**Background**

Rack servers are cooled by a row of fans in a cage. When a fan fails, a technician has to change it with the lid off and the server running. We need a hot-plug cooling fan: a module that is pushed into its bay by hand, connects itself and locks.

**Goals**

- Carry off 400 W with an air rise of at most 15 K; build at least 350 Pa with the outlet closed.
- Draw at most 30 W at 12 V.
- Swap with one hand and no tool; release force 5 to 20 N; 50 swaps.
- Ground connects before 12 V, and 12 V before the signals.
- Mass at most 330 g.
- 100,000 a year, at a unit cost of at most €12.

**Constraints**

Positions are from the bay's middle; minus is toward the latch wall. Heights are from the cage floor, which is the stop.

- Bay: 100.6 mm across, 48.6 mm along the air flow. Nothing higher than 125 mm.
- Floor: round holes of 3.8 mm at ±22, 21.5 mm toward the inlet. Slots 2.4 mm wide at -23.5 and +30.5, from 15.5 mm out to the outlet side. Open from the latch wall to -30.
- Latch window: centred along the air flow, 12 mm wide, 91 to 97.3 mm high.
- Header: six square 0.64 mm pins of equal length, pitch 2.54 mm, in a row along the air flow, centred at -36.7. Tips 8 mm and body 15 mm below the floor. Up to 0.4 mm out of place each way. From the inlet side: ground, ground, 12 V, speed signal, spare, speed command.
- The fan inside is also sold for bolting into other chassis, so it keeps the 92 mm format: 92 x 92 x 38 mm over the flanges, four M4 clearance holes on an 82.5 mm square.
- Inlet air 0 to 60 °C, running round the clock. Moulded plastics to UL 94 V-0.

## Design

### What the air asks of the rotor

Carrying off 400 W at 15 K takes 400 / (1.2 × 1005 × 15) = 0.022 m³/s, or 22 l/s. Air at 60 °C weighs only 1.06 kg/m³, which makes it 25 l/s. The 92 mm format leaves an 89 mm bore. With a 50 mm motor in the middle, the open ring is π(44.5² - 25.2²) = 4,200 mm², so the air moves at only 5 to 6 m/s. Pressure is the harder target.

I run the rotor at 9,000 rpm. Its tip radius is 43.75 mm, so the tip speed is 41 m/s and ½ρu² is about 1,000 Pa. I estimate 450 Pa with the outlet closed. Pressure goes with speed squared, so 7,000 rpm would give 270 Pa, which is too little. The estimate for power is 25 W, or 2.1 A at 12 V.

Five blades face nine fixed vanes, which turn the swirl into pressure. Five and nine share no factor, so two blades never meet vanes at the same instant. The tip gap is 0.8 to 1.0 mm.

### A standard fan inside a snapped carrier

One moulding could be fan frame, guide pins and latch together. It loses twice: the fan would no longer have its bolt-on format, and the latch arm would have to be made of the frame's stiff glass-filled plastic. So a separate carrier fills the room between the 92 x 38 fan and the bay.

The carrier could be two halves with four long screws. Screws add parts and time against the €12 aim, so everything snaps. An inlet shell and an outlet shell cover the faces, a grip cover closes the hand side, and a latch side closes the left. The fan's own holes take two barbed pegs and two plain stubs from each shell.

Snaps need play and a fan should not rattle. Four rubber cushions, 3 mm thick and squeezed to 2.5, press the fan against the outlet shell. Each gives about 2 MPa × 15.9 mm² × 0.5/3 = 5 N. The inlet shell's seat stands 0.3 mm clear, so the fan can be pushed 0.5 mm past its barbs.

The rotor is still coasting when the module comes out, and open windows in the shells would let a finger reach the blades. So each shell has a finger guard moulded into its window: 12 bars and 4 cross bars, 1.2 mm wide and 3.5 mm deep, with gaps of at most 6.3 mm. A round fingertip only 8 mm thick sinks 4 - √(4² - 3.15²) = 1.5 mm into such a gap, and the nearest blade is 7.9 mm down. The hub turns 2.5 mm behind the inlet guard, which I expect to give 1 to 2 mm under a push of 20 N. At 28 l/s the air passes the open ring at 6.7 m/s, where ½ρv² is 27 Pa. I reckon half of that for each guard, so the two take about 27 Pa and cost some 1 l/s.

### Grip and latch under a low lid

A finger loop on top of the carrier's rim, which is 101.5 mm above the floor, would need some 25 mm more and pass the 125 mm limit. I sink two finger wells beside a low grip instead; its top is at 110.5 mm.

The thumb presses a pad on the latch arm while a finger holds the other side of the grip, so the pinch that releases also lifts. The arm is 18 mm wide and 3.1 mm thick at its root, thinning to 2.3. Its catch is 2.2 mm deep, with a 30° ramp for entry. With a rigid root, drawing the catch in would take about 20 N at the pad. The root stress is then 20 × 36 / (18 × 3.1²/6) = 25 MPa, or 1.0% strain in PC-ABS. The wall round the root gives too, so I expect nearer 7 N. A separate metal spring is not needed. The grip stops the pad after about 4.7 mm, before the arm is overbent.

### A plug that finds its header

A plug fixed in the carrier could follow the header only by the 0.25 mm play of the round guide pins plus 0.08 mm in its own throats. That is 0.33 mm, and the header may be 0.4 mm out. So the plug floats 0.5 mm each way in a holder on the latch side, and two sprung teeth centre it.

The funnels catch pins 1.03 mm off across the row and 0.88 mm off along it. The worst case for an upright carrier is 0.4 mm of header error plus 0.3 mm of bay play; leaning in its bay adds about 0.1 mm. That makes 0.8 mm, and mouths 2.2 mm wide along the row would catch only 0.78 mm. They are 2.4 mm wide, which leaves a ridge of 0.14 mm between neighbours.

All header pins are equally long, so the stagger is in the plug: the ground contact sits 0.7 mm ahead of 12 V, and 12 V 0.7 mm ahead of the signals. The carrier's edge lands on the cage floor and takes the push.

### Motor, bearings and their tube

A single-phase motor with four poles needs one Hall sensor and two half bridges. A three-phase motor starts more surely but needs more switches and windings; cost decides. The air gap narrows from 0.6 to 0.4 mm over each pole shoe, so the rotor does not park on a dead point. The ring board, drawn bare here, must also carry a fuse, a reverse-polarity switch, a surge diode and a soft start for live plugging.

Sleeve bearings are cheaper, but their oil is at risk in 60 °C air round the clock. I use two 684 ball bearings, 20.5 mm apart between centres. A spring of 0.8 mm wire and three active turns, squeezed by 2 mm, preloads them with 2.6 N/mm × 2 mm = 5 N. A clip on the shaft keeps the rotor in.

Seats moulded in the frame would creep, so the bearings sit in a brass tube with both seats cut in one set-up. The frame is moulded round the tube, which keeps the rotor central in the bore.

### Materials and tools at 100,000 a year

- **Carrier pieces:** injection moulded in PC-ABS V-0, tough enough for snaps. Grip cover and latch side come from straight-pull tools; the shells need slides for pins, wall and apron. The latch side is gated on a lower tab, so no weld line crosses the arm.
- **Frame and impeller:** PBT with 30% glass, V-0, moulded round tube and shaft. Die-cast aluminium would weigh 1.7 times as much for the same shape. Blades do not overlap along the axis, nor do vanes, so the tool halves part along them.
- **Plug:** PA6 V-0, with one slide that frees its locking fingers. Contacts are stamped from 0.25 mm phosphor bronze and gold plated.
- **Metal parts:** the brass tube and stainless shaft are turned, and the shaft is hardened and ground; the steel yoke is drawn and zinc plated.
- **Bought:** stator, ring magnet, bearings, shaft clip and wire.

### Order of assembly

1. Bond yoke and magnet into the impeller; magnetise and balance with putty.
2. Crimp the contacts on the leads, solder stator and leads to the board, and press the stator onto the tube.
3. Fit spring and bearings, pass the shaft through, fit the clip.
4. Lay the leads along their strut and through the flange's groove; stick on the label.
5. Stick the cushions into the inlet shell and press the fan in.
6. Add grip cover and latch side. Push the contacts into the plug and snap it into its holder.
7. Snap on the outlet shell, then test start, current, speed and latch.

### Check against the brief

- **400 W at 15 K:** to be tested; I estimate 27 l/s in the server with both finger guards, a rise of 12 K, or 14 K in 60 °C air.
- **350 Pa closed:** to be tested; estimate 450 Pa, or 400 Pa at 60 °C.
- **30 W:** to be tested; estimate 25 W.
- **One hand, no tool:** to be tested. One pinch releases and lifts, provided the catch comes in by 2.2 mm; I estimate 2.6 mm. **5 to 20 N:** to be tested; estimate 7 N.
- **Fingers during a swap:** met by size. A fingertip sinks 1.5 mm into the guards' gaps, and the nearest blade is 7.9 mm down. What the guards take from pressure and flow has to be measured.
- **50 swaps:** to be tested.
- **Connection order:** met, in steps of 0.7 mm.
- **Plugging in live:** missed until the board's circuit is worked out. Its fuse, switch and diode have to be rated, and its soft start matched to the server's 12 V supply.
- **Header 0.4 mm out:** not shown yet. With the carrier hard over the wrong way the pins arrive 0.7 mm off, or about 0.8 mm if it also leans; the funnels catch 0.88 mm, and the float of 0.5 mm and the carrier's own play take it up. The 0.08 mm left must cover moulding tolerances and the teeth's centring error. That stack has to be worked out before release; if it fails, a thicker carrier must cut the bay play.
- **Bay:** met, with 0.3 mm a side. The catch still holds by 1.6 mm with the carrier against the far wall.
- **Floor and latch window:** met. Pins of at most 3.3 mm enter the 3.8 mm holes, and 1.8 mm fins the 2.4 mm slots. The plug's holder ends at -31.8 mm, inside the opening. The catch is 10 mm wide and lies 92.2 to 97 mm high.
- **Height 125 mm:** met, 110.5 mm.
- **92 mm format:** met, 92 x 92 x 38 mm over the flanges with 4.4 mm holes; the label stands 0.2 mm proud in the middle.
- **330 g:** met, 295 g as calculated.
- **0 to 60 °C, round the clock:** to be tested.
- **V-0:** to be confirmed at the thinnest walls; the seven pieces moulded here are of V-0 grades. The bought stator's insulators and the bonded magnet are ordered to it.
- **€12:** not costed. Snaps, the single-phase motor and two straight-pull carrier tools serve it.

Weak spots still open: the catch can be drawn in by an estimated 2.6 mm and needs 2.2; if samples fall short, the gap between pad and grip must grow. One contact carries all the supply current and one all the return; their heating at 2.1 A in 60 °C air must be measured before release. A lead in the empty second ground way could share the return, but the header has only one 12 V pin. The frame holds the bearing tube over only 5 mm of its length. The label keeps dust out, but nothing is watertight.

design.py (build123d, millimetres) builds the pieces and their assembly, and ends with product, the parts list, where each made piece names the folder of its shop programs. Its other words: bodies: what moves as one, the first standing still; joins: how the copies of a body hold; joints: a tree, each at 0 in the pose drawn; flexible: thin and springy; stops: copies that meet at the end of a range; cables: drawn only; order: each copy with the way it comes from, and how far; show: about six seconds of the product at work; part_of: the larger machine; limbs: a latch, tab or flap that bends as part of its piece; yearly: how many are made in a year; spec: the ratings, loads, sizes and flows of such a product; tools: tool points with their payload; tolerances: datums, sizes and fits that matter, by piece. Part 1 of 2:

FILE: design.py
"""Hot-plug server fan module: a 92 x 38 axial fan in a snapped carrier, lying on its inlet face. It goes into its bay toward -y."""
from functools import cache
from math import cos, radians, sin, tan

from build123d import *


DRAFT, SHUT_OFF = 0.6, 3
BASE = (Align.CENTER, Align.CENTER, Align.MIN)

# Carrier: two shells, each drawn from its outer face
WIDTH, HEIGHT, FRONT, BACK, CORNER = 100, 48, -47.5, 54, 3.3
SIDE, MID = WIDTH / 2, HEIGHT / 2
PLATE, WALL, FRONT_WALL, RIM, SEAT, APRON = 2.5, 2, 1.35, 8, 5, 16.5
WINDOW, WINDOW_R = 90, 53.3
GRILLE, GRILLE_T, GRILLE_H = (12, 4), 1.2, 3.5  # finger guard: bars along y and along x, width, depth
LUG_X, LUG_Y = (-40, -33), -50.7
PIN_D, PIN_X, PIN_Z, PIN_TIP = 3.2, 22, 2.5, -54
FIN_T, FIN_X = 1.8, (-23.5, 30.5)
EYE_X, EYE_Y = (39.6, 44.8), (-41, -38)
PEG_W, PEG_BACK, PEG_CATCH, BARB, STUB_D, STUB_H = 2.4, -39.6, 9.2, 1, 4.1, 9
CUSHION_D, CUSHION_T, CUSHION_AT, OVERTRAVEL = 4.5, 3, (36.5, 42.6), 0.3
SLOT_X, SLOT_Y = (22.5, 35.5), (48.7, 52.8)
LEDGE, SLOT_LEDGE, TAB_LEDGE = 1.4, 50, -47.3
TABS_Y, TAB_X = ((-35.5, -23), (10, 25)), -46.5
WALL_Y, SEAM_Y, POST_H, SEAM = (-38, 44), (-32, 37), 27, 0.2
WALL_SLOTS = [(-35, -27, 33, 35.5), (18, 34, 33, 35.5), (19, 27, 27, 29.5), (16, 31, 9, 11.5)]  # y from, to, z from, to

# Grip cover and latch side, drawn about half height
COVER_Y, FLANGE_Y, COVER_T, WELL = 46.3, 50.4, 1.5, 13
COVER_END, GRIP_X, GRIP_TOP, GRIP_RIBS = 47.8, 25.5, 63, (-12, 0, 12)
ARM_ROOT, ARM_END, ARM_HALF, ARM_T, PAD_X = 22, 48.7, 9, (3.1, 2.3), -32
PAD_RIDGES = [(55, 0.5), (58, 0.5), (GRIP_TOP - 1.2, 1.2)]  # y, height
CATCH_Y, CATCH_H, LATCH_SWING = 49.5, 2.2, 6.6
BRACKET_Y, EAR_SLOT_Y, HOLDER_Y, TONGUE_Z, TONGUE_T = (-49.6, -47.8), -52.6, -55, 11.4, 1.1
POST_X, PLATE_X, GUARD_X, KEYS_Y = (-45.8, -44.5), -42.5, -39.5, ((-42.5, -36.5), (34, 42))
FOOT_X, FOOT_Y, WEB_HALF = (-38.25, -34.75), (-48.95, -46.3), 7.5

# Plug: six ways at 2.54, drawn from its back, with the header's pins at x = 0
PLUG_AT, PLUG_L, PLUG_HALF, PITCH, FLOAT = (-36.7, -46.2, MID), 15.5, 8.2, 2.54, 0.5
PLUG_BACK, PLUG_NOSE, PLUG_BODY, BODY_L = -2, 1.9, 2.4, 8.8
EAR_X, EAR_Y, EAR_TIP = -5.5, (-6.3, -3.4), 10.9
NOTCH_X, NOTCH_Z, NOTCH_SLOPE, TOOTH_W, TOOTH_PRELOAD = 1.2, 9.7, 0.7, 1, 0.2
TOOTH_Y = (EAR_SLOT_Y + 0.2, BRACKET_Y[0] - 1.2)
FUNNEL, FUNNEL_L, THROAT, FRONT_T = (2.7, 2.4), 1.4, 0.8, 1.8
FINGER_X, FINGER_ROOT, HOOK_X, WINDOW_W = (-1.9, -1.35), -0.8, -0.75, 2.8
# Each way's z, and the y of its contact's back: ground makes first, 12 V 0.7 later, the signals last
WAYS = [((way - 2.5) * PITCH, y) for way, y in enumerate((-2.4, -2.4, -1.7, -1, -1, -1))]

# Contact, drawn from its back: a U section that opens toward -x
STRIP, BEND_R, CONTACT_W, FLOOR_X, SPINE_H = 0.25, 0.5, 1.8, 1.45, 0.85
GRIP_Y, CRIMP_Y, BOX_Y, TAB_L, TAB_H = (-1.2, 0), (-3.5, -1.7), (-6, -4.4), 0.8, 2.7
LEAF_W, LEAF_ROOT, LEAF_L, LEAF_ANGLE, FLARE_L, FLARE_ANGLE = 1.2, -6.3, 4.3, 8, 0.6, 30

# Fan frame, drawn from its inlet face: fan 92
FAN, FAN_H, FAN_CORNER, HOLE_PITCH, HOLE_D, FLANGE = 92, 38, 4, 82.5, 4.4, 4
BORE_R, SHROUD_R, OUTLET_R = 44.5, 46.75, 50.5
INLET_R = 48
RIB_Z, RIB_END = (9.5, 16.5), 29.5
BASE_R, BASE_T, BASE_RIM, LABEL_D, LABEL_T = 25.2, 2, 1.8, 44, 0.2
GATE_R, GATE_D, DIMPLE_D, DIMPLE = 15.5, 2, 4.5, 0.5
VANES, VANE_AT, VANE_TOP, VANE_FOOT, VANE_T = 9, 23.5, 37.7, 27.8, 1.3
VANE_ROWS = [(22.5, -5, 6), (30, 10, 6.5), (36, 20, 7), (44.5, 30, 7.5), (52, 36, 8)]  # radius, sweep, lean
CLIP_AT, CLIP_ANGLE, CLIP_L, CLIP_W, HOOK_L = (-34.4, -18), 303, 6.5, 1.8, 1.3
LEAD_D, LEAD_Z, LEAD_ANGLE, GROOVE_X = 1.5, 34.5, 213, -33.7
LEAD_GAP, GROOVE_Y, SLIT, REST_T = 6, (-43.2, -29.5), 1.3, 1.5
# The leads' way: x, y, heading, and the width of the strut under them to the right and to the left
LEAD_RUN = [(-20.4, -13.2, LEAD_ANGLE, 5, 5), (-25, -17.8, 230, 3.1, 3.1), (-30.2, -25.2, 241, 3.1, 4.3), (-32.9, -31.5, 254, 3.1, 3.1), (GROOVE_X, -38, 270, 3.1, 3.1)]

# Motor and impeller, in the frame's heights
TUBE_D, TUBE_NECK, TUBE_BORE, TUBE_Z, BOSS_Z, CLIP_ROOM = 12, 11, 7.6, (10.8, 35.5), 30.5, 24
STATOR_KNURL = (17, 22.5)  # clear of the bearing
BEARING_BORE, BEARING_D, BEARING_W, RING_D, BALL_R, BALL_D, BEARING_Z = 4, 9, 4, 5.6, 3.2, 1.3, (11, 31.5)  # 684
SHAFT_D, SHAFT_Z, KNURL_END, GROOVE_D, GROOVE_W = BEARING_BORE - 0.004, (3.3, 37.3), 9.3, 3.2, 0.65  # 4 g5
SPRING_D, SPRING_WIRE, SPRING_L, SPRING_FREE = 8.8, 0.8, 6, 8
STATOR_D, STACK_Z, COIL, SHOE_SHIFT, PIN_R = 36, (13, 23), 2.5, 0.15, 9.3
BOARD_D, BOARD_HOLE, BOARD_T, BOARD_Z, PAD_R, PAD_PITCH = 44, 12.4, 1.2, 28.8, 18.5, 2.8
YOKE_D, YOKE_T, YOKE_H, YOKE_R, YOKE_HOLE, KEY_R, KEY_D = 45, 1, 22, 3, 12, 18.5, 3
MAGNET_T, MAGNET_H = 3, 14
HUB_R, HUB_Z, HUB_FLOOR = 24.3, (1, 26), 3.5
POCKETS, NOSE_POCKET, RIM_POCKET = 10, (19.3, 21.2, 1.3), (22.5, 23.7, -2.5)  # radius from, to, depth
BLADES, TIP_R, BLADE_SPAN, BLADE_SWEEP, BLADE_Z, BLADE_RISE = 5, 43.75, 60, 14, (5.5, 3.5), 18


def rect(u0, u1, v0, v1):
    return [(u0, v0), (u1, v0), (u1, v1), (u0, v1)]


def square(half):
    return rect(-half, half, -half, half)


def both_sides(half):
    """An outline that is symmetric about its first axis."""
    return half + [(u, -v) for u, v in reversed(half)]


def polar(radius, angle, z=0):
    return Vector(radius * cos(radians(angle)), radius * sin(radians(angle)), z)


def pad(axis, outline, start, end, draft=0, mode=Mode.ADD, radius=0):
    """Sketch an outline (X: y, z; Y: x, z; Z: x, y) at start and extrude it to end, drawing in by the draft."""
    plane = {"X": Plane.YZ.offset(start), "Y": Plane.XZ.offset(-start), "Z": Plane.XY.offset(start)}[axis]
    with BuildSketch(plane) as sketch:
        Polygon(*outline, align=None)
        if radius:
            fillet(sketch.vertices(), radius)
    return extrude(sketch.sketch, abs(end - start), Vector(*(end - start if a == axis else 0 for a in "XYZ")), taper=draft, mode=mode)


def turned(profile, mode=Mode.ADD):
    """Sketch a profile of (radius, z) and revolve it."""
    with BuildSketch(Plane.XZ) as sketch:
        Polygon(*profile, align=None)
    return revolve(sketch.sketch, Axis.Z, mode=mode)


def ring(outside, inside, z0, z1, mode=Mode.ADD):
    return turned(rect(inside / 2, outside / 2, z0, z1), mode)


# ---------------------------------------------------------------- carrier
def shell_outline(inset=0):
    x, y, c = SIDE - inset, FRONT + min(inset, FRONT_WALL), CORNER - inset / 5
    left, right, tip = LUG_X[0] + 0.75 * inset, LUG_X[1] - 0.75 * inset, LUG_Y + 0.75 * inset
    return [(-x, BACK - inset), (-x, y + c), (c - x, y), (left, y), (left, tip), (right, tip), (right, y), (x - c, y), (x, y + c), (x, BACK - inset)]


def air_window():
    with BuildPart() as window:
        turned([(0, 0), (WINDOW_R, 0), (WINDOW_R + 0.1, SEAT), (0, SEAT)])
        pad("Z", square(WINDOW / 2 + 0.1), SEAT, 0, 1, Mode.INTERSECT)
    return window.part


def finger_guard():
    """Bars both ways across the air window, with their ends sunk into its edge."""
    half, end = GRILLE_T / 2, WINDOW / 2 + 0.3
    bars, ties = [[WINDOW * (k / (count + 1) - 0.5) for k in range(1, count + 1)] for count in GRILLE]
    with BuildPart() as guard:
        for x in bars:
            pad("Z", rect(x - half, x + half, -end, end), 0, GRILLE_H, DRAFT)
        for y in ties:
            pad("Z", rect(-end, end, y - half, y + half), 0, GRILLE_H, DRAFT)
        ring(2 * WINDOW_R + 0.6, 0, -1, SEAT, Mode.INTERSECT)
    return guard.part


@cache
def shell(seat):
    """What both shells share: face plate, finger guard, rim, the fan's seat, and the catches for fan, grip cover and latch side."""
    hole, catch = HOLE_PITCH / 2, PEG_CATCH
    with BuildPart() as peg:
        pad("X", [(EYE_Y[0] - 0.5, 1), (PEG_BACK - 0.1, 1), (PEG_BACK, catch), (PEG_BACK + BARB, catch), (PEG_BACK + BARB, catch + 0.4),
                  (PEG_BACK - 0.2, catch + 2.2), (PEG_BACK - 1, catch + 2.2), (EYE_Y[0], PLATE), (EYE_Y[0] - 0.5, PLATE)], -PEG_W, PEG_W)
        pad("Z", rect(-PEG_W / 2, PEG_W / 2, FRONT, 0), 1, catch + 3, DRAFT, Mode.INTERSECT)
    with BuildPart() as part:
        pad("Z", shell_outline(), RIM, 0, DRAFT, radius=1)
        fillet(part.edges().group_by(Axis.Z)[0], 0.7)
        pad("Z", shell_outline(WALL), RIM, PLATE, DRAFT, Mode.SUBTRACT)
        # Seat for the fan's rim, and a rib in each far corner
        pad("Z", square(FAN / 2 + 0.4), PLATE, seat)
        pad("Z", square(WINDOW / 2), PLATE, seat, mode=Mode.SUBTRACT)
        with Locations((0, 0, PLATE)), PolarLocations(WINDOW_R + 2, 2, 45, 180):
            Box(6, 1.5, seat - PLATE, align=BASE)
        add(air_window(), mode=Mode.SUBTRACT)
        add(finger_guard())
        # Stubs in the fan's far holes
        with Locations((-hole, hole, PLATE), (hole, hole, PLATE)):
            Cone(STUB_D / 2 + 0.05, STUB_D / 2 - 0.05, STUB_H, align=BASE)
            Cone(0.8, 0.9, STUB_H, align=BASE, mode=Mode.SUBTRACT)
        for s in (-1, 1):
            # Barbed peg through the fan's near hole, under its window
            pad("Z", rect(s * EYE_X[0], s * EYE_X[1], *EYE_Y), 0, PLATE, mode=Mode.SUBTRACT)
            add(Pos(s * hole, 0) * peg.part)
            # Window with a ledge for the grip cover's hook
            pad("Z", rect(s * SLOT_X[0], s * SLOT_X[1], *SLOT_Y), 0, LEDGE, mode=Mode.SUBTRACT)
            pad("Z", rect(s * SLOT_X[0], s * SLOT_X[1], SLOT_LEDGE, SLOT_Y[1]), RIM, LEDGE, DRAFT, Mode.SUBTRACT)
        # Room for the latch side, with a ledge for each of its tabs
        pad("Z", rect(-SIDE - 1, WALL + 0.1 - SIDE, TABS_Y[0][0] - 0.3, TABS_Y[1][1] + 0.3), RIM, 0, DRAFT, Mode.SUBTRACT)
        for start, end in TABS_Y:
            pad("Z", rect(-SIDE, TAB_LEDGE, start - 0.2, end + 0.2), 0, PLATE, mode=Mode.SUBTRACT)
            pad("Z", rect(-SIDE, TAB_X + 0.3, start - 0.2, end + 0.2), 0, LEDGE, mode=Mode.SUBTRACT)
    return part.part


def make_inlet_shell():
    """Its seat stands clear of the fan, which lies on the cushions: they give while the hooks snap in."""
    inner = SIDE - WALL
    y0, y1, sill, head = WALL_SLOTS[-1]
    with BuildPart() as hook:
        pad("Y", [(inner - 1.5, PLATE), (inner - 0.3, PLATE), (inner - 0.2, sill), (inner + 0.9, sill), (inner + 0.9, sill + 0.5),
                  (inner - 0.4, head - 0.3), (inner - 1.3, head - 0.3)], y0, y1)
        pad("Z", rect(0, SIDE, y0, y1), 0, head, SHUT_OFF, Mode.INTERSECT)
    with BuildPart() as part:
        add(shell(SEAT - OVERTRAVEL))
        # The outlet shell's apron comes down in front, and its side wall between two posts
        for back, floor in ((-0.2, 0), (0.5, SEAT - OVERTRAVEL)):
            pad("Z", rect(-APRON - SEAM, APRON + SEAM, FRONT - 1, FRONT + FRONT_WALL + back), RIM, floor, DRAFT, Mode.SUBTRACT)
        pad("Z", rect(inner - 0.3, SIDE + 1, SEAM_Y[0] - SEAM, SEAM_Y[1] + SEAM), RIM, 0, DRAFT, Mode.SUBTRACT)
        for start, end in ((WALL_Y[0], SEAM_Y[0] - SEAM), (SEAM_Y[1] + SEAM, WALL_Y[1])):
            pad("Z", rect(inner, SIDE, start, end), RIM, POST_H - SEAM, DRAFT)
        # Hook for that wall's lowest slot
        pad("Z", rect(WINDOW / 2 - 1, inner, y0 - 1, y1 + 1), PLATE, SEAT, mode=Mode.SUBTRACT)
        add(hook)
        # Round guide pins
        with Locations(Plane.XZ.offset(-FRONT - 0.5)), Locations((-PIN_X, PIN_Z), (PIN_X, PIN_Z)):
            Cone(PIN_D / 2 + 0.05, PIN_D / 2 - 0.05, FRONT + 0.5 - PIN_TIP, align=BASE)
        chamfer(part.edges().group_by(Axis.Y)[0], 0.6)
    return part.part


def wall_section(outer, thick, way):
    """A wall that is flat outside and has its draft inside, from the rim to the far face."""
    return [(outer, RIM), (outer, HEIGHT), (outer + way * (thick - 0.4), HEIGHT), (outer + way * thick, RIM)]


def make_outlet_shell():
    step, blend = HEIGHT - POST_H - SEAM, 7
    with BuildPart() as wall:  # stepped round the inlet shell's posts
        pad("Y", wall_section(SIDE, WALL + 0.3, -1), *WALL_Y)
        pad("Y", [(SIDE - 1, RIM), (SIDE - WALL - 0.3, RIM), (SIDE - WALL - 0.4, PLATE), (SIDE - 1, PLATE)], *WALL_Y)
        for start, end in ((WALL_Y[0], SEAM_Y[0] + SEAM), (SEAM_Y[1] - SEAM, WALL_Y[1])):
            pad("X", rect(start, end, step, HEIGHT), 0, SIDE, mode=Mode.SUBTRACT)
    with BuildPart() as props:  # a rib behind the top of each post
        for start, end in ((WALL_Y[0], SEAM_Y[0]), (SEAM_Y[1], WALL_Y[1])):
            pad("Z", rect(0, SIDE, start + 0.7, end - 0.7), PLATE, MID, DRAFT)
        back, face = FAN / 2 + 0.3, SIDE - WALL
        pad("Y", [(back, PLATE), (face, PLATE), (face, step + 2), (face - 0.4, step + 3), (back + 0.25, step + 3)], *WALL_Y, mode=Mode.INTERSECT)
    with BuildPart() as apron:  # leaves the fan's corners open
        pad("X", wall_section(FRONT, FRONT_WALL, 1), -APRON - blend, APRON + blend)
        for s in (-1, 1):
            pad("Y", rect(s * APRON, s * SIDE, RIM, 2 * HEIGHT), FRONT, 0, mode=Mode.SUBTRACT, radius=blend)
    with BuildPart() as part:
        add([shell(SEAT), wall.part, props.part, apron.part])
        for y0, y1, z0, z1 in WALL_SLOTS:
            pad("X", rect(y0, y1, HEIGHT - z1, HEIGHT - z0), SIDE - WALL - 1, SIDE, mode=Mode.SUBTRACT)
        # Flat guide pins with a lead-in both ways
        for x in FIN_X:
            pad("Z", [(x + u, y) for y, u in both_sides([(FRONT + 1, FIN_T / 2), (PIN_TIP + 1.5, FIN_T / 2), (PIN_TIP, 0.3)])], RIM, 0, DRAFT)
            pad("X", [(LUG_Y, 0), (PIN_TIP, 4.5), (PIN_TIP, 0)], x - FIN_T, x + FIN_T, mode=Mode.SUBTRACT)
        mirror(about=Plane.XY, mode=Mode.REPLACE)
    return part.part


def make_cushion():
    """Self-adhesive rubber under a corner of the fan, drawn free. Squeezed to 2.5, the four press the fan on the outlet shell's seat
    and draw all hooks tight, with about 25 N"""
    with BuildPart() as part:
        ring(CUSHION_D, 0, 0, CUSHION_T)
    return part.part


def make_grip_cover():
    """Closes the far side: a hollow grip between two finger wells, and four hooks that tie the shells together."""
    end, top, catch = COVER_END, FLANGE_Y + COVER_T, MID - LEDGE
    hook = [(FLANGE_Y, WELL), (top, WELL), (top, MID - 0.1), (SLOT_LEDGE + 0.1, MID - 0.1), (SLOT_LEDGE - 0.5, catch + 0.3), (SLOT_LEDGE - 0.5, catch), (FLANGE_Y, catch)]
    with BuildPart() as part:
        pad("Y", rect(-end, end, PLATE + 0.3 - MID, MID - PLATE - 0.3), FLANGE_Y, top)
        pad("Y", rect(-end, end, -WELL, WELL), FLANGE_Y, COVER_Y, 2)
        pad("Y", rect(-SIDE, SIDE, COVER_T - WELL, WELL - COVER_T), top, COVER_Y + COVER_T, 2, Mode.SUBTRACT)
        # The left well's floor is the latch's own
        pad("Y", rect(-SIDE, -GRIP_X, COVER_T + 0.2 - WELL, WELL - COVER_T - 0.2), COVER_Y, top, mode=Mode.SUBTRACT)
        pad("Y", rect(-GRIP_X, GRIP_X, 0.5 - WELL, WELL - 0.5), COVER_Y + COVER_T, GRIP_TOP, 1)
        fillet(part.edges().group_by(Axis.Y)[-1], 1.5)
        pad("Y", rect(COVER_T - GRIP_X, GRIP_X - COVER_T, 2 - WELL, WELL - 2), COVER_Y, GRIP_TOP - COVER_T, 1, Mode.SUBTRACT)
        for x in GRIP_RIBS:
            pad("Y", rect(x - 0.65, x + 0.65, COVER_T - WELL, WELL - COVER_T), GRIP_TOP - 1, FLANGE_Y, DRAFT)
        for s in (-1, 1):
            for t in (-1, 1):
                pad("Y", rect(s * (SLOT_X[0] - 0.7), s * (SLOT_X[1] + 0.7), t * WELL, t * MID), FLANGE_Y, top, mode=Mode.SUBTRACT)
                pad("X", [(y, t * z) for y, z in hook], s * (SLOT_X[0] + 0.6), s * (SLOT_X[1] - 0.6))
    return part.part


def thumb_pad():
    inner, top = WALL - SIDE, ARM_END + WALL
    with BuildPart() as part:
        pad("Z", [(inner, ARM_END), (PAD_X + WALL, ARM_END + 0.3), (PAD_X + WALL, GRIP_TOP), (PAD_X, GRIP_TOP), (PAD_X, top + 0.3), (inner, top)], -ARM_HALF, ARM_HALF)
        for y, height in PAD_RIDGES:
            pad("Z", rect(PAD_X - height, PAD_X, y, y + 1.2), -ARM_HALF, ARM_HALF)
        pad("X", rect(0, 2 * GRIP_TOP, -ARM_HALF, ARM_HALF), inner, 0, SHUT_OFF, Mode.INTERSECT)
    return part.part

def make_latch_side():
    """Closes the left side, and carries the latch arm and the plug's holder."""
    outer, inner, edge, catch = -SIDE, WALL - SIDE, MID - RIM - 0.2, MID - LEDGE
    (a, b), (c, d) = TABS_Y
    plug_back, plug_face, rail = PLUG_AT[0] + PLUG_BACK - FLOAT, PLUG_AT[0] + PLUG_BODY + FLOAT, PLUG_HALF + FLOAT
    tooth, point, half = PLUG_AT[0] + NOTCH_X, NOTCH_Z - TOOTH_PRELOAD, TOOTH_W / 2
    flank, root, lean = NOTCH_SLOPE * half, TONGUE_Z + 0.5 - point, (FOOT_X[0] - inner + 1) * tan(radians(SHUT_OFF))
    with BuildPart() as part:
        pad("X", both_sides([(BRACKET_Y[1] - 0.7, edge), (a - 1, edge), (a - 1, 12), (a, 12), (a, MID), (b, MID), (b, 12), (b + 1, 12), (b + 1, MID - 0.4), (c, MID - 0.4),
                             (c, MID), (d, MID), (d, edge), (FLANGE_Y - 0.4, edge), (FLANGE_Y - 0.4, ARM_HALF + 1.2), (ARM_ROOT, ARM_HALF + 1.2),
                             (ARM_ROOT, ARM_HALF), (ARM_END + WALL, ARM_HALF)]), outer, inner)
        # The arm is thickest at its root and cranks in to its thumb pad; the catch has a 30 degree ramp
        pad("Z", [(inner, ARM_ROOT - 20), (outer + ARM_T[0], ARM_ROOT - 10), (outer + ARM_T[0], ARM_ROOT + 4), (outer + ARM_T[1], ARM_END + 1),
                  (inner, ARM_END + 1)], -ARM_HALF, ARM_HALF)
        add(thumb_pad())
        pad("Z", [(outer, CATCH_Y), (outer - CATCH_H, CATCH_Y), (outer - CATCH_H, CATCH_Y - 1), (outer, CATCH_Y - 1 - CATCH_H / tan(radians(30)))], -5, 5)
        # Plug holder: a bracket and a front plate, between which the plug's ears float
        pad("X", rect(*BRACKET_Y, -edge, edge), inner - 1, LUG_X[1], DRAFT)
        pad("X", rect(HOLDER_Y, EAR_SLOT_Y, 1 - TONGUE_Z, TONGUE_Z - 1), PLATE_X, plug_face - FLOAT, DRAFT)
        pad("X", rect(EAR_SLOT_Y - 0.5, BRACKET_Y[0] + 0.5, -WEB_HALF, WEB_HALF), plug_back - 1.8, plug_back)
        pad("X", rect(HOLDER_Y - 1, BRACKET_Y[1] + 1, -rail - 0.1, rail + 0.1), LUG_X[1], plug_back, 1, Mode.SUBTRACT)
        for s in (-1, 1):
            for start, end in TABS_Y:
                pad("Y", [(inner, s * catch), (TAB_X, s * catch), (TAB_X, s * (catch + 0.2)), (TAB_X - 1, s * MID), (inner, s * MID)], start, end)
            # Keys behind the shells' rims
            for start, end in KEYS_Y:
                pad("Y", [(inner, s * (edge - 1.5)), (inner + 1.7, s * (edge - 1.5)), (inner + 1.7, s * (edge + 2)), (inner + 0.7, s * (edge + 2)),
                          (inner + 0.2, s * (edge + 1.2)), (inner + 0.2, s * edge), (inner, s * edge)], start, end)
            # A foot in each shell's lug passes a push on the plug to the fan's flange
            pad("X", rect(BRACKET_Y[1] - 0.5, FOOT_Y[1], s * TONGUE_Z, s * edge), inner - 1, FOOT_X[1], DRAFT)
            pad("X", rect(*FOOT_Y, s * (edge - 1), s * (edge + 2)), *FOOT_X, DRAFT)
            pad("Z", [(inner - 1, FOOT_Y[0]), (FOOT_X[0], FOOT_Y[0]), (FOOT_X[0], FOOT_Y[1]), (inner - 1, FOOT_Y[1] + lean)], s * (edge - 1), s * edge)
            # A tongue under a guard snaps over each ear. Its tooth, drawn free, presses into the ear's notch and centres the plug both ways
            pad("X", rect(HOLDER_Y, BRACKET_Y[0] + 0.5, s * TONGUE_Z, s * (edge - 0.3)), *POST_X)
            pad("X", rect(HOLDER_Y, BRACKET_Y[0] + 0.5, s * (edge - 1.8), s * (edge - 0.3)), POST_X[1], GUARD_X, DRAFT)
            pad("X", rect(HOLDER_Y, BRACKET_Y[0] - 1, s * TONGUE_Z, s * (TONGUE_Z + TONGUE_T)), POST_X[1], plug_face + 2, DRAFT)
            pad("Y", [(tooth + u, s * (point + z)) for u, z in ((0, 0), (half, flank), (half, root), (-half, root), (-half, flank))], *TOOTH_Y)
    return part.part


# ---------------------------------------------------------------- plug
def make_plug_housing():
    """Takes the server's square header pins of 0.64 at 2.54, from 1 off in x and 0.88 in z"""
    wide, under, (back, face) = CONTACT_W / 2 + 0.18, LEAF_W / 2 + 0.2, FINGER_X
    hook, flank = NOTCH_X - TOOTH_W / 2 - FLOAT, lambda x: (x, NOTCH_Z + NOTCH_SLOPE * abs(x - NOTCH_X))
    ear = [(EAR_X, PLUG_HALF), (EAR_X, NOTCH_Z - 0.6), (PLUG_BACK, EAR_TIP), (hook, EAR_TIP), flank(hook), flank(NOTCH_X), flank(PLUG_BODY),
           (PLUG_BODY, PLUG_HALF - 0.2), (PLUG_BACK, PLUG_HALF - 0.2)]
    with BuildPart() as part:
        pad("Y", rect(-PLUG_NOSE, PLUG_NOSE, -PLUG_HALF, PLUG_HALF), EAR_Y[1], -PLUG_L, DRAFT)
        chamfer(part.edges().group_by(Axis.Y)[0], 0.2)
        for end in (-BODY_L, 0):
            pad("Y", rect(PLUG_BACK, PLUG_BODY, -PLUG_HALF, PLUG_HALF), EAR_Y[1], end, DRAFT)
        # The ears reach far back into the holder's slot: the plug hardly rocks, and goes in one way round only
        for s in (-1, 1):
            pad("Y", [(x, s * z) for x, z in ear], *EAR_Y)
        for z, y in WAYS:
            # Cavity for the contact's leaves, its box, which stops at the step, and its tabs
            tip = y + BOX_Y[1] + 0.1
            pad("Y", rect(-under, under, z - wide, z + wide), 0, FRONT_T - PLUG_L, DRAFT, Mode.SUBTRACT)
            pad("Y", rect(-under, FLOOR_X + 0.15, z - wide, z + wide), 0, y + BOX_Y[0] - 0.05, DRAFT, Mode.SUBTRACT)
            pad("Y", rect(face, 0, z - wide, z + wide), 0, FINGER_ROOT, mode=Mode.SUBTRACT)
            pad("X", rect(tip - TAB_L - 0.4, FINGER_ROOT, z - WINDOW_W / 2, z + WINDOW_W / 2), PLUG_BACK, HOOK_X + 0.1, mode=Mode.SUBTRACT)
            # A sprung finger rides over the tabs and drops behind them
            pad("Z", [(back, FINGER_ROOT), (face, FINGER_ROOT), (face, tip + 1.6), (HOOK_X, tip + 0.3), (HOOK_X, tip), (back, tip)], z - CONTACT_W / 2, z + CONTACT_W / 2)
            # Funnel for the pin
            for depth, size in ((0, FUNNEL), (FUNNEL_L, (THROAT, THROAT)), (FRONT_T, (THROAT, THROAT))):
                with BuildSketch(Plane.XZ.offset(PLUG_L - depth)), Locations((0, z)):
                    Rectangle(*size)
            loft(ruled=True, mode=Mode.SUBTRACT)
    return part.part


def channel(start, end, height):
    """A length of the contact's U section, with walls of that height."""
    half = CONTACT_W / 2
    with BuildPart() as part:
        pad("Y", rect(-5, FLOOR_X, -half, half), start, end, radius=BEND_R + STRIP)
        pad("Y", rect(-6, FLOOR_X - STRIP, STRIP - half, half - STRIP), start, end, mode=Mode.SUBTRACT, radius=BEND_R)
        pad("Y", rect(-6, FLOOR_X - height, -half, half), start, end, mode=Mode.SUBTRACT)
    return part.part


def contact_body():
    """Spine, box with its locking tabs, and two leaves. They close to 0.2; the server's pin of 0.64 bends each by 0.22, with about 1 N."""
    root = Vector(LEAF_ROOT, CONTACT_W / 2 - STRIP)
    waist = root + polar(LEAF_L, 180 + LEAF_ANGLE)
    with BuildPart() as leaf:
        with BuildSketch(Plane.YZ):
            with BuildLine():
                FilletPolyline((BOX_Y[0], root.Y), root, waist, waist + polar(FLARE_L, 180 - FLARE_ANGLE), radius=(BEND_R, BEND_R + STRIP))
                offset(amount=STRIP, side=Side.RIGHT)
            make_face()
        extrude(amount=LEAF_W / 2, both=True)
    with BuildPart() as part:
        add([channel(BOX_Y[0], 0, SPINE_H), channel(*BOX_Y, SPINE_H + LEAF_W), channel(BOX_Y[1] - TAB_L, BOX_Y[1], TAB_H)])
        add([leaf.part, mirror(leaf.part, Plane.XY, Mode.PRIVATE)])
    return part.part


def make_contact():
    """As crimped: one pair of wings is folded down on the lead's strands, the other closed round its insulation."""
    half, top = CONTACT_W / 2, FLOOR_X - SPINE_H
    with BuildPart() as part:
        add(contact_body())
        pad("Y", rect(top, top + STRIP, STRIP / 2 - half, half - STRIP / 2), *CRIMP_Y)
        pad("Y", rect(FLOOR_X - CONTACT_W, FLOOR_X, -half, half), *GRIP_Y, radius=BEND_R + STRIP)
        pad("Y", rect(FLOOR_X - CONTACT_W + STRIP, FLOOR_X - STRIP, STRIP - half, half - STRIP), *GRIP_Y, mode=Mode.SUBTRACT, radius=BEND_R)
    return part.part


# ---------------------------------------------------------------- fan frame
@cache
def frame_blank():
    """The frame's outside: shroud, flanges and ribbed corners."""
    far, half = 66, FAN / 2
    with BuildPart() as ribs:
        for z in RIB_Z:
            turned([(BORE_R, z - 0.9), (56, z - 0.6), (56, z + 0.6), (BORE_R, z + 0.9)])
        pad("Z", both_sides([(-half, RIB_END), (-RIB_END, half), (RIB_END, half), (half, RIB_END)]), 0, FAN_H, mode=Mode.INTERSECT)
    with BuildPart() as part:
        turned([(0, 0), (far, 0), (far, FLANGE - 0.15), (INLET_R, FLANGE + 0.2), (SHROUD_R, FLANGE + 2), (SHROUD_R, VANE_FOOT - 1),
                (OUTLET_R + 1, FAN_H - FLANGE - 0.15), (far, FAN_H - FLANGE + 0.15), (far, FAN_H), (0, FAN_H)])
        pad("Z", square(half), 0, FAN_H, mode=Mode.INTERSECT, radius=FAN_CORNER)
        with BuildSketch():
            with PolarLocations(BORE_R + 5, 4, 45):
                Rectangle(9, 1.6)
        extrude(amount=FAN_H)
        add(ribs)
    return part.part


def vane(under=False):
    """One cambered outlet vane, or the room under it."""
    t, top, foot = VANE_T / 2, VANE_TOP, VANE_FOOT
    mid = (top + foot) / 2
    with BuildPart() as part:
        for radius, sweep, lean in VANE_ROWS:
            with BuildSketch(Plane(polar(radius, sweep), polar(1, sweep + 90), polar(1, sweep))):
                with BuildLine():
                    if under:
                        Bezier((0, top - 0.1), (0.1 * lean, mid), (lean + t, foot))
                        Polyline((lean + t, foot), (lean + t, foot - 1), (-t - 0.8, foot - 1), (-t - 0.1, top - 0.4), (0, top - 0.1))
                    else:
                        Bezier((t, top), (0.1 * lean + t + 0.2, mid), (lean + 2 * t, foot + 0.3))
                        Polyline((lean + 2 * t, foot + 0.3), (lean + 2 * t, foot - 0.3), (lean - 0.4, foot - 0.3))
                        Bezier((lean - 0.4, foot - 0.3), (0.1 * lean - t - 0.1, mid), (-t, top))
                        Line((-t, top), (t, top))
                make_face()
        loft()
    return [Rot(0, 0, VANE_AT + k * 360 / VANES) * part.part for k in range(VANES)]


def lead_rest(under=False):
    """The strut on which the leads lie, and which keeps them off the blades, or the room under it"""
    top = LEAD_Z - LEAD_D / 2
    with BuildPart() as part:
        for z, more in ((top - REST_T, 0), (VANE_FOOT - 1, 0.3) if under else (top, 0)):
            right = [Vector(x, y) + polar(width + more, heading - 90) for x, y, heading, width, _ in LEAD_RUN]
            left = [Vector(x, y) + polar(width + more, heading + 90) for x, y, heading, _, width in LEAD_RUN]
            with BuildSketch(Plane.XY.offset(z)):
                with BuildLine():
                    Spline(*right)
                    Line(right[-1], left[-1])
                    Spline(*left)
                    Line(left[0], right[0])
                make_face()
        loft(ruled=True)
    return part.part


def lead_clips(under=False):
    """A clip on the vane and a hook on the strut hold the leads down from either side; or the windows under them."""
    x, y, heading, _, edge = LEAD_RUN[2]
    top, half, post = LEAD_Z + LEAD_D / 2, CLIP_W / 2, edge - LEAD_GAP / 2 - 0.2
    with BuildPart() as clip:
        if under:
            pad("Z", rect(1, CLIP_L, -half, half), top, VANE_FOOT - 1, -SHUT_OFF)
        else:
            pad("Z", rect(0, CLIP_L, -half, half), top, VANE_TOP - 0.1, SHUT_OFF)
    with BuildPart() as hook:
        if under:
            pad("Z", rect(post, post + HOOK_L, -half, half), top, VANE_FOOT - 1, -SHUT_OFF)
        else:
            pad("Z", rect(0.2, post, -half, half), top - LEAD_D - 0.5, top)
            pad("Z", rect(0.2, post + HOOK_L, -half, half), top, top + 1.1, SHUT_OFF)
    return [Pos(CLIP_AT) * Rot(0, 0, CLIP_ANGLE) * clip.part, Pos(Vector(x, y) + polar(edge, heading + 90)) * Rot(0, 0, heading - 90) * hook.part]


def lead_notch():
    """The leads' way out of the motor base."""
    with BuildPart() as notch:
        pad("Z", rect(BASE_R - 3, BASE_R + 0.4, -LEAD_GAP / 2, LEAD_GAP / 2), FAN_H - BASE_T, VANE_FOOT - 1, -SHUT_OFF)
    return Rot(0, 0, LEAD_ANGLE) * notch.part


def lead_groove():
    """The leads are pulled in one by one through a slit in the outlet flange; the groove pinches them, and a bar turns them down"""
    left, right, (bar, end) = GROOVE_X - LEAD_GAP / 2, GROOVE_X + LEAD_GAP / 2, GROOVE_Y
    with BuildPart() as groove:
        pad("Z", [(left, -FAN / 2 - 1), (left + SLIT, -FAN / 2 - 1), (left + SLIT, bar), (right, bar), (right, end), (left, end)], FAN_H, LEAD_Z - LEAD_D / 2, 1)
    return groove.part


GATES = [polar(GATE_R, angle, FAN_H - DIMPLE) for angle in (90, 210, 330)]


def make_frame():
    foot, half, rim = VANE_FOOT, FAN / 2 - 1, BASE_R - BASE_RIM
    with BuildPart() as passage:
        turned([(BASE_R + 0.15, foot - 2), (BORE_R, foot - 2), (BORE_R, foot), (BORE_R - 0.1, FAN_H), (BASE_R + 0.3, FAN_H)])
    with BuildPart() as steps:  # beneath each vane, both walls keep the inlet side's draft
        add([*vane(under=True), lead_rest(under=True)])
        add(passage, mode=Mode.SUBTRACT)
    with BuildPart() as outlet:
        turned([(BASE_R, foot), (BORE_R + 0.2, foot), (OUTLET_R, FAN_H), (BASE_R - 0.12, FAN_H)])
        pad("Z", square(half), FAN_H, foot, 1, Mode.INTERSECT)
        add(steps, mode=Mode.SUBTRACT)
    with BuildPart() as inlet:
        turned([(0, 0), (INLET_R, 0), (BORE_R + 0.25, 3), (BORE_R, foot), (BASE_R + 0.15, foot), (BASE_R + 0.15, foot - 0.6), (0, foot - 0.6)])
        pad("Z", square(half), 0, foot, DRAFT, Mode.INTERSECT)
    with BuildPart() as air:
        add([inlet.part, outlet.part])
        add([*vane(), lead_rest()], mode=Mode.SUBTRACT)
    with BuildPart() as part:
        add(frame_blank())
        add(air, mode=Mode.SUBTRACT)
        add(lead_rest(under=True) & passage.part, mode=Mode.SUBTRACT)
        # Motor base, its boss for the bearing tube, and room to fit the shaft's clip
        turned([(0, foot - 1), (rim, foot - 1), (rim - 0.15, FAN_H - BASE_T), (CLIP_ROOM / 2 + 2.2, FAN_H - BASE_T), (CLIP_ROOM / 2 + 1, TUBE_Z[1] - BASE_T),
                (9, TUBE_Z[1] - BASE_T), (8, BOSS_Z), (0, BOSS_Z)], Mode.SUBTRACT)
        ring(TUBE_D, 0, BOSS_Z, FAN_H, Mode.SUBTRACT)
        ring(CLIP_ROOM, 0, TUBE_Z[1], FAN_H, Mode.SUBTRACT)
        # Dimples keep the gates' stubs, drawn at their highest, below the label
        with Locations(*GATES):
            Cone(DIMPLE_D / 2 - DIMPLE, DIMPLE_D / 2, DIMPLE, align=BASE, mode=Mode.SUBTRACT)
            Cone(GATE_D / 2, GATE_D / 2 - 0.02, DIMPLE - 0.05, align=BASE)
        # The leads leave the base, run along their strut under the clips, and drop through a groove in the flange
        add([lead_notch(), lead_groove(), *lead_clips(under=True)], mode=Mode.SUBTRACT)
        add(lead_clips())
        with GridLocations(HOLE_PITCH, HOLE_PITCH, 2, 2):
            Hole(HOLE_D / 2)
    return part.part


def make_label():
    with BuildPart() as part:
        ring(LABEL_D, 0, 0, LABEL_T)
    return part.part


def tube_profile():
    """Outside and inside of the bearing tube, each from its inlet end."""
    (z0, z1), seat, c = TUBE_Z, BEARING_D / 2, 0.2
    low, high = BEARING_Z[0] + BEARING_W + SPRING_L, BEARING_Z[1]
    outside = [(TUBE_NECK / 2 - 0.3, z0), (TUBE_NECK / 2, z0 + 0.3), (TUBE_NECK / 2, STACK_Z[1]), (TUBE_D / 2, STACK_Z[1]), (TUBE_D / 2, z1)]
    inside = [(seat + c, z0), (seat, z0 + c), (seat, low), (TUBE_BORE / 2, low), (TUBE_BORE / 2, high), (seat, high), (seat, z1 - c), (seat + c, z1)]
    return outside, inside


def make_bearing_tube():
    """Knurled where frame and stator grip it, and drawn smooth"""
    outside, inside = tube_profile()
    with BuildPart() as part:
        turned(outside + inside[::-1])
    return part.part


# ---------------------------------------------------------------- rotor
def blade(over=False):
    """One blade, swept forward and steeper toward its trailing edge, or the room over it. It turns clockwise seen from the outlet."""
    up = Vector(0, 0, 1)
    with BuildPart() as part:
        sections = []
        for k in range(7):
            s = 1.01 * k / 6 - 0.005 if over else k / 6
            rise, belly = BLADE_RISE * (0.7 * s + 0.3 * s * s), 4 * s * (1 - s)
            root, tip = polar(HUB_R - 0.8, BLADE_SPAN * s, BLADE_Z[0] + rise), polar(TIP_R, BLADE_SPAN * s - BLADE_SWEEP, BLADE_Z[1] + rise)
            if over:
                out = (tip - root).normalized()
                lean, tip = up + up.cross(out) * 0.06 * (2 * s - 1), tip + out * 2
                corners = [root, tip, tip + lean * (HUB_Z[1] + 1 - tip.Z) + out * 1.5, root + lean * (HUB_Z[1] + 1 - root.Z)]
            else:
                thick, thin = up * (0.7 + 0.8 * belly), up * (0.55 + 0.4 * belly)
                corners = [root - thick, tip - thin, tip + thin, root + thick]
            sections.append(Face(Wire.make_polygon(corners)))
        loft(sections)
    return [Rot(0, 0, k * 360 / BLADES) * part.part for k in range(BLADES)]


def pockets(mouth, inside, outside, depth):
    """A ring of pockets between ribs."""
    with BuildPart() as part:
        turned([(inside, mouth), (outside, mouth), (outside - 0.1, mouth + depth), (inside + 0.1, mouth + depth)])
        with Locations((0, 0, mouth)), PolarLocations(inside, POCKETS):
            Box(6, 1.2, 2 * abs(depth), mode=Mode.SUBTRACT)
    return part.part


def make_impeller():
    (z0, z1), seat, land = HUB_Z, YOKE_D / 2 - 0.05, HUB_FLOOR + YOKE_R + YOKE_T
    with BuildPart() as steps:  # over each blade, the hub keeps the outlet side's draft
        add(blade(over=True))
        turned([(0, z0), (HUB_R + 0.95, z0), (HUB_R + 0.5, z1), (0, z1)], Mode.INTERSECT)
    with BuildPart() as part:
        turned([(0, z0), (HUB_R, z0), (HUB_R + 0.45, z1), (0, z1)])
        fillet(part.edges().group_by(Axis.Z)[0], 3)
        add(steps)
        add(blade())
        # The yoke is centred by a tight land and bonded above it. The boss holds the shaft, bears on the inner ring, and meets the tube's end in a knock
        nose = BEARING_Z[0]
        turned([(0, z1), (seat + 0.33, z1), (seat + 0.12, land + 3), (seat + 0.04, land + 2.7), (seat, land - 0.2), (seat - 0.2, HUB_FLOOR + 1.9),
                (seat - 2.3, HUB_FLOOR), (5.3, HUB_FLOOR), (5.1, nose - 0.8), (RING_D / 2, nose - 0.8), (RING_D / 2, nose), (SHAFT_D / 2, nose),
                (SHAFT_D / 2, SHAFT_Z[0]), (0, SHAFT_Z[0])], Mode.SUBTRACT)
        # Three posts key the yoke and seat the magnet
        with Locations((0, 0, HUB_FLOOR)), PolarLocations(KEY_R, 3):
            Cone(KEY_D / 2, KEY_D / 2 - 0.1, YOKE_H - MAGNET_H, align=BASE)
        # Pockets for balancing putty in two planes
        add([pockets(z0, *NOSE_POCKET), pockets(z1, *RIM_POCKET)], mode=Mode.SUBTRACT)
    return part.part


def shaft_profile():
    (z0, z1), r, groove = SHAFT_Z, SHAFT_D / 2, TUBE_Z[1] - 0.05
    return [(r, z0), (r, groove), (GROOVE_D / 2, groove), (GROOVE_D / 2, groove + GROOVE_W), (r, groove + GROOVE_W), (r, z1 - 0.3), (r - 0.3, z1)]


def make_shaft():
    """Knurled in the hub, and drawn smooth"""
    with BuildPart() as part:
        turned([(0, SHAFT_Z[0]), *shaft_profile(), (0, SHAFT_Z[1])])
    return part.part


def make_yoke():
    with BuildPart() as part:
        ring(YOKE_D, 0, 0, YOKE_H)
        fillet(part.edges().group_by(Axis.Z)[0], YOKE_R + YOKE_T)
        offset(amount=-YOKE_T, openings=part.faces().sort_by(Axis.Z)[-1])
        Hole(YOKE_HOLE / 2)
        with PolarLocations(KEY_R, 3):
            Hole(KEY_D / 2 + 0.15)
    return part.part


def make_magnet():
    with BuildPart() as part:
        ring(YOKE_D - 2 * YOKE_T - 0.1, YOKE_D - 2 * YOKE_T - 2 * MAGNET_T, 0, MAGNET_H)
    return part.part


# ---------------------------------------------------------------- motor and standard parts
STATOR_PINS = [polar(PIN_R, angle) for angle in (45, 135, 225, 315)]  # the first two are the winding's ends

def make_stator():
    """Four wound teeth. The gap over each shoe narrows from 0.6 to 0.4 the way the rotor turns, so that it never parks on a dead point.
    The insulator's collar seats the board, and a pin in each slot holds it."""
    z0, z1 = STACK_Z
    with BuildSketch() as tooth:
        with Locations((0, -SHOE_SHIFT)):
            Circle(STATOR_D / 2)
        Circle(STATOR_D / 2 - 2, mode=Mode.SUBTRACT)
        Polygon(*both_sides([(2, 0.2), (20, 18.2)]), align=None, mode=Mode.INTERSECT)
        Rectangle(STATOR_D / 2 - 1, 5, align=(Align.MIN, Align.CENTER))
    with BuildPart() as part:
        with BuildSketch(Plane.XY.offset(z0)):
            Circle(8)
            with PolarLocations(0, 4):
                add(tooth.sketch)
        extrude(amount=z1 - z0)
        for angle in range(0, 360, 90):
            with BuildSketch(Plane(polar(8.5, angle, (z0 + z1) / 2), polar(1, angle + 90), polar(1, angle))):
                RectangleRounded(10, z1 - z0 + 2 * COIL, COIL)
            extrude(amount=6.3)
        ring(15.4, TUBE_D + 0.6, z1, BOARD_Z)
        with Locations((0, 0, z1)), PolarLocations(PIN_R - 1, 4, 45):
            Box(4, 2.6, BOARD_Z - 3 - z1, align=BASE)
        with Locations(*[(pin.X, pin.Y, z1) for pin in STATOR_PINS]):
            Cylinder(0.5, BOARD_Z + BOARD_T + 1 - z1, align=BASE)
        ring(TUBE_NECK, 0, z0, z1, Mode.SUBTRACT)
    return part.part


LEAD_PADS = [polar(PAD_R, LEAD_ANGLE) + polar((k - 1.5) * PAD_PITCH, LEAD_ANGLE + 90) for k in range(4)]  # ground, PWM, 12 V, tachometer


def make_board():
    """The bare board. Its parts face the stator, so it lies turned over about y."""
    with BuildPart() as part:
        ring(BOARD_D, BOARD_HOLE, 0, BOARD_T)
        with Locations(*[(-p.X, p.Y) for p in STATOR_PINS]):
            Hole(0.6)
        with Locations(*[(-p.X, p.Y) for p in LEAD_PADS]):
            Hole(0.5)
    return part.part


def make_inner_ring():
    with BuildPart() as part:
        ring(RING_D, BEARING_BORE, 0, BEARING_W)
        with Locations((0, 0, BEARING_W / 2)):
            Torus(BALL_R, BALL_D / 2 + 0.02, mode=Mode.SUBTRACT)
    return part.part


def make_outer_ring():
    """With its shields, and the balls as one ring"""
    with BuildPart() as part:
        ring(BEARING_D, 7.4, 0, BEARING_W)
        ring(7.4, RING_D + 0.1, 0.3, BEARING_W - 0.3)
        with Locations((0, 0, BEARING_W / 2)):
            Torus(BALL_R, BALL_D / 2)
    return part.part


def make_preload_spring():
    with BuildPart() as part:
        ring(SPRING_D, SPRING_D - 2 * SPRING_WIRE, 0, SPRING_L)
    return part.part


def make_e_clip():
    with BuildPart() as part:
        ring(7, GROOVE_D, 0, 0.6)
        pad("Z", both_sides([(0, 1.35), (1, 1.35), (3.6, 2.2)]), 0, 0.6, mode=Mode.SUBTRACT)
    return part.part


def lead(k, way, colour):
    """One lead from its pad, along the strut and down the frame's corner, into its contact."""
    across, z = (k - 1.5) * LEAD_D, SEAT + LEAD_Z
    end = Vector(PLUG_AT) + Vector(FLOOR_X - CONTACT_W / 2, WAYS[way][1] + CRIMP_Y[1], WAYS[way][0])
    through = [(LEAD_PADS[k] + Vector(0, 0, SEAT + BOARD_Z), Vector(0, 0, 1)),
               *[(Vector(x, y, z) + polar(across, heading + 90), polar(1, heading)) for x, y, heading, *_ in LEAD_RUN],
               (Vector(GROOVE_X + across, GROOVE_Y[0] + 2 * LEAD_D, z), Vector(0, -1, 0)),
               (Vector(GROOVE_X + across, GROOVE_Y[0] + LEAD_D / 2, z - 3), Vector(0, 0, -1)),
               (Vector(end.X, GROOVE_Y[0] + 1, end.Z + 3), Vector(0, 0, -1)),
               (Vector(end.X, PLUG_AT[1] + 0.5, end.Z), Vector(0, -1, 0)), (end, Vector(0, -1, 0))]
    return {"d": LEAD_D, "finish": colour + " plastic", "through": [["carrier", list(at), list(way)] for at, way in through]}


LEADS = [(0, "black"), (5, "#1f4f8f"), (2, "#c0281e"), (3, "#e0b020")]  # the plug's way and the colour, in the order of the pads

if __name__ == "__main__":
    fan = Pos(0, 0, SEAT)
    rotor = fan * Rot(0, 0, 25)
    inner_ring, outer_ring, contact, cushion = make_inner_ring(), make_outer_ring(), make_contact(), make_cushion()
    assembly = Compound(children=[
        Location() * make_inlet_shell(),  # Inlet shell-1
        Pos(0, 0, HEIGHT) * make_outlet_shell(),  # Outlet shell-1
        Pos(0, 0, MID) * make_grip_cover(),  # Grip cover-1
        Pos(0, 0, MID) * make_latch_side(),  # Latch side-1
        Pos(PLUG_AT) * make_plug_housing(),  # Plug housing-1
        *[Pos(PLUG_AT) * Pos(0, WAYS[way][1], WAYS[way][0]) * contact for way, _ in LEADS],  # Contact
        *[Pos(s * CUSHION_AT[0], t * CUSHION_AT[1], PLATE) * cushion for s in (-1, 1) for t in (-1, 1)],  # Cushion
        fan * make_frame(),  # Fan frame-1
        fan * make_bearing_tube(),  # Bearing tube-1
        fan * Pos(0, 0, FAN_H) * make_label(),  # Label-1
        fan * make_stator(),  # Stator-1
        fan * Pos(0, 0, BOARD_Z + BOARD_T) * Rot(0, 180, 0) * make_board(),  # Driver board-1
        *[fan * Pos(0, 0, z) * outer_ring for z in BEARING_Z],  # Bearing outer ring
        *[fan * Pos(0, 0, z) * inner_ring for z in BEARING_Z],  # Bearing inner ring
        fan * Pos(0, 0, BEARING_Z[0] + BEARING_W) * make_preload_spring(),  # Preload spring-1
        rotor * make_impeller(),  # Impeller-1
        fan * make_shaft(),  # Shaft-1
        rotor * Pos(0, 0, HUB_FLOOR) * make_yoke(),  # Yoke-1
        fan * Pos(0, 0, HUB_FLOOR + YOKE_H - MAGNET_H) * make_magnet(),  # Magnet ring-1
        fan * Pos(0, 0, TUBE_Z[1]) * make_e_clip(),  # E-clip-1
    ])

UP, DOWN = [0, 0, 1], [0, 0, -1]
CONTACTS, CUSHIONS = ([f"{name}-{k}" for k in range(1, 5)] for name in ("Contact", "Cushion"))
product = {
    "name": "Hot-plug server cooling fan",
    "yearly": 100000,
    "pieces": {
        "Inlet shell": {"folder": "inlet_shell", "material": "PC-ABS V0", "finish": "black plastic"},
        "Outlet shell": {"folder": "outlet_shell", "material": "PC-ABS V0", "finish": "black plastic"},
        "Grip cover": {"folder": "grip_cover", "material": "PC-ABS V0", "finish": "black plastic"},
        "Latch side": {"folder": "latch_side", "material": "PC-ABS V0", "finish": "#6e2433 plastic"},
        "Plug housing": {"folder": "plug_housing", "material": "PA6 V0", "finish": "#55585a plastic"},
        "Contact": {"folder": "contact", "material": "phosphor bronze", "finish": "gold", "flexible": True},
        "Cushion": {"folder": "cushion", "material": "rubber EPDM", "finish": "black rubber"},
        "Fan frame": {"folder": "fan_frame", "material": "PBT-GF30 V0", "finish": "black plastic"},
        "Bearing tube": {"folder": "bearing_tube", "material": "brass C360", "finish": "brass"},
        "Label": {"folder": "label", "material": "PET", "finish": "#d9ddd0 plastic"},
        "Driver board": {"folder": "driver_board", "material": "FR4", "finish": "green plastic"},
        "Preload spring": {"folder": "preload_spring", "material": "spring steel", "finish": "steel"},
        "Impeller": {"folder": "impeller", "material": "PBT-GF30 V0", "finish": "black plastic"},
        "Shaft": {"folder": "shaft", "material": "stainless steel 420", "finish": "stainless steel"},
        "Yoke": {"folder": "yoke", "material": "steel DC01", "finish": "zinc steel"},
        "Stator": {"bought": "wound stator 36 x 10 of a single-phase brushless fan motor, tapered shoes, UL 94 V-0 insulators, 12 V 25 W 9000 rpm, for 130 CFM 450 Pa",
                   "material": "steel", "finish": "copper", "grams": 62},
        "Magnet ring": {"bought": "bonded ferrite ring magnet 42.9 x 37 x 14, 4 poles, UL 94 V-0", "material": "ferrite", "finish": "dark grey plastic", "grams": 19},
        "Bearing outer ring": {"bought": "BEARING 684"},
        "Bearing inner ring": {"bought": "BEARING 684"},
        "E-clip": {"bought": "DIN6799 3.2"},
    },
    "tolerances": {"Shaft": {"features": [{"at": [SHAFT_D / 2, 0, MID], "size": "h5"}]}},
    # The shaft slides in the inner rings; the preload holds them against the hub's boss and the clip
    "bodies": {"carrier": ["Inlet shell-1"],
               "rotor": ["Impeller-1", "Shaft-1", "Yoke-1", "Magnet ring-1", "E-clip-1", "Bearing inner ring-1", "Bearing inner ring-2"]},
    "joins": [["Fan frame-1", "Bearing tube-1", "overmould"], ["Impeller-1", "Shaft-1", "overmould"],
              ["Yoke-1", "Impeller-1", "glue"], ["Magnet ring-1", "Yoke-1", "glue"], ["Label-1", "Fan frame-1", "glue"],
              *[[c, "Inlet shell-1", "glue"] for c in CUSHIONS],
              ["Stator-1", "Bearing tube-1", "press"], ["Driver board-1", "Stator-1", "solder"],
              ["Fan frame-1", "Inlet shell-1", "snap"], ["Outlet shell-1", "Fan frame-1", "snap"], ["Outlet shell-1", "Inlet shell-1", "snap"],
              ["Grip cover-1", "Inlet shell-1", "snap"], ["Outlet shell-1", "Grip cover-1", "snap"],
              ["Latch side-1", "Inlet shell-1", "snap"], ["Outlet shell-1", "Latch side-1", "snap"],
              ["Plug housing-1", "Latch side-1", "snap"], *[[c, "Plug housing-1", "snap"] for c in CONTACTS]],
    "joints": [{"name": "spin", "type": "hinge", "on": "carrier", "moves": "rotor", "at": [0, 0, MID], "axis": DOWN}],
    "limbs": [{"name": "latch", "of": "Latch side-1", "box": [[-SIDE - 3, ARM_ROOT, -ARM_HALF - 0.5], [-GRIP_X, GRIP_TOP + 1, ARM_HALF + 0.5]],
               "at": [WALL / 2 - SIDE, ARM_ROOT, 0], "axis": DOWN, "range": [0, LATCH_SWING]}],
    "stops": [{"joint": "latch", "at": LATCH_SWING, "between": ["latch", "Grip cover-1"]}],
    "cables": [lead(k, *rest) for k, rest in enumerate(LEADS)],
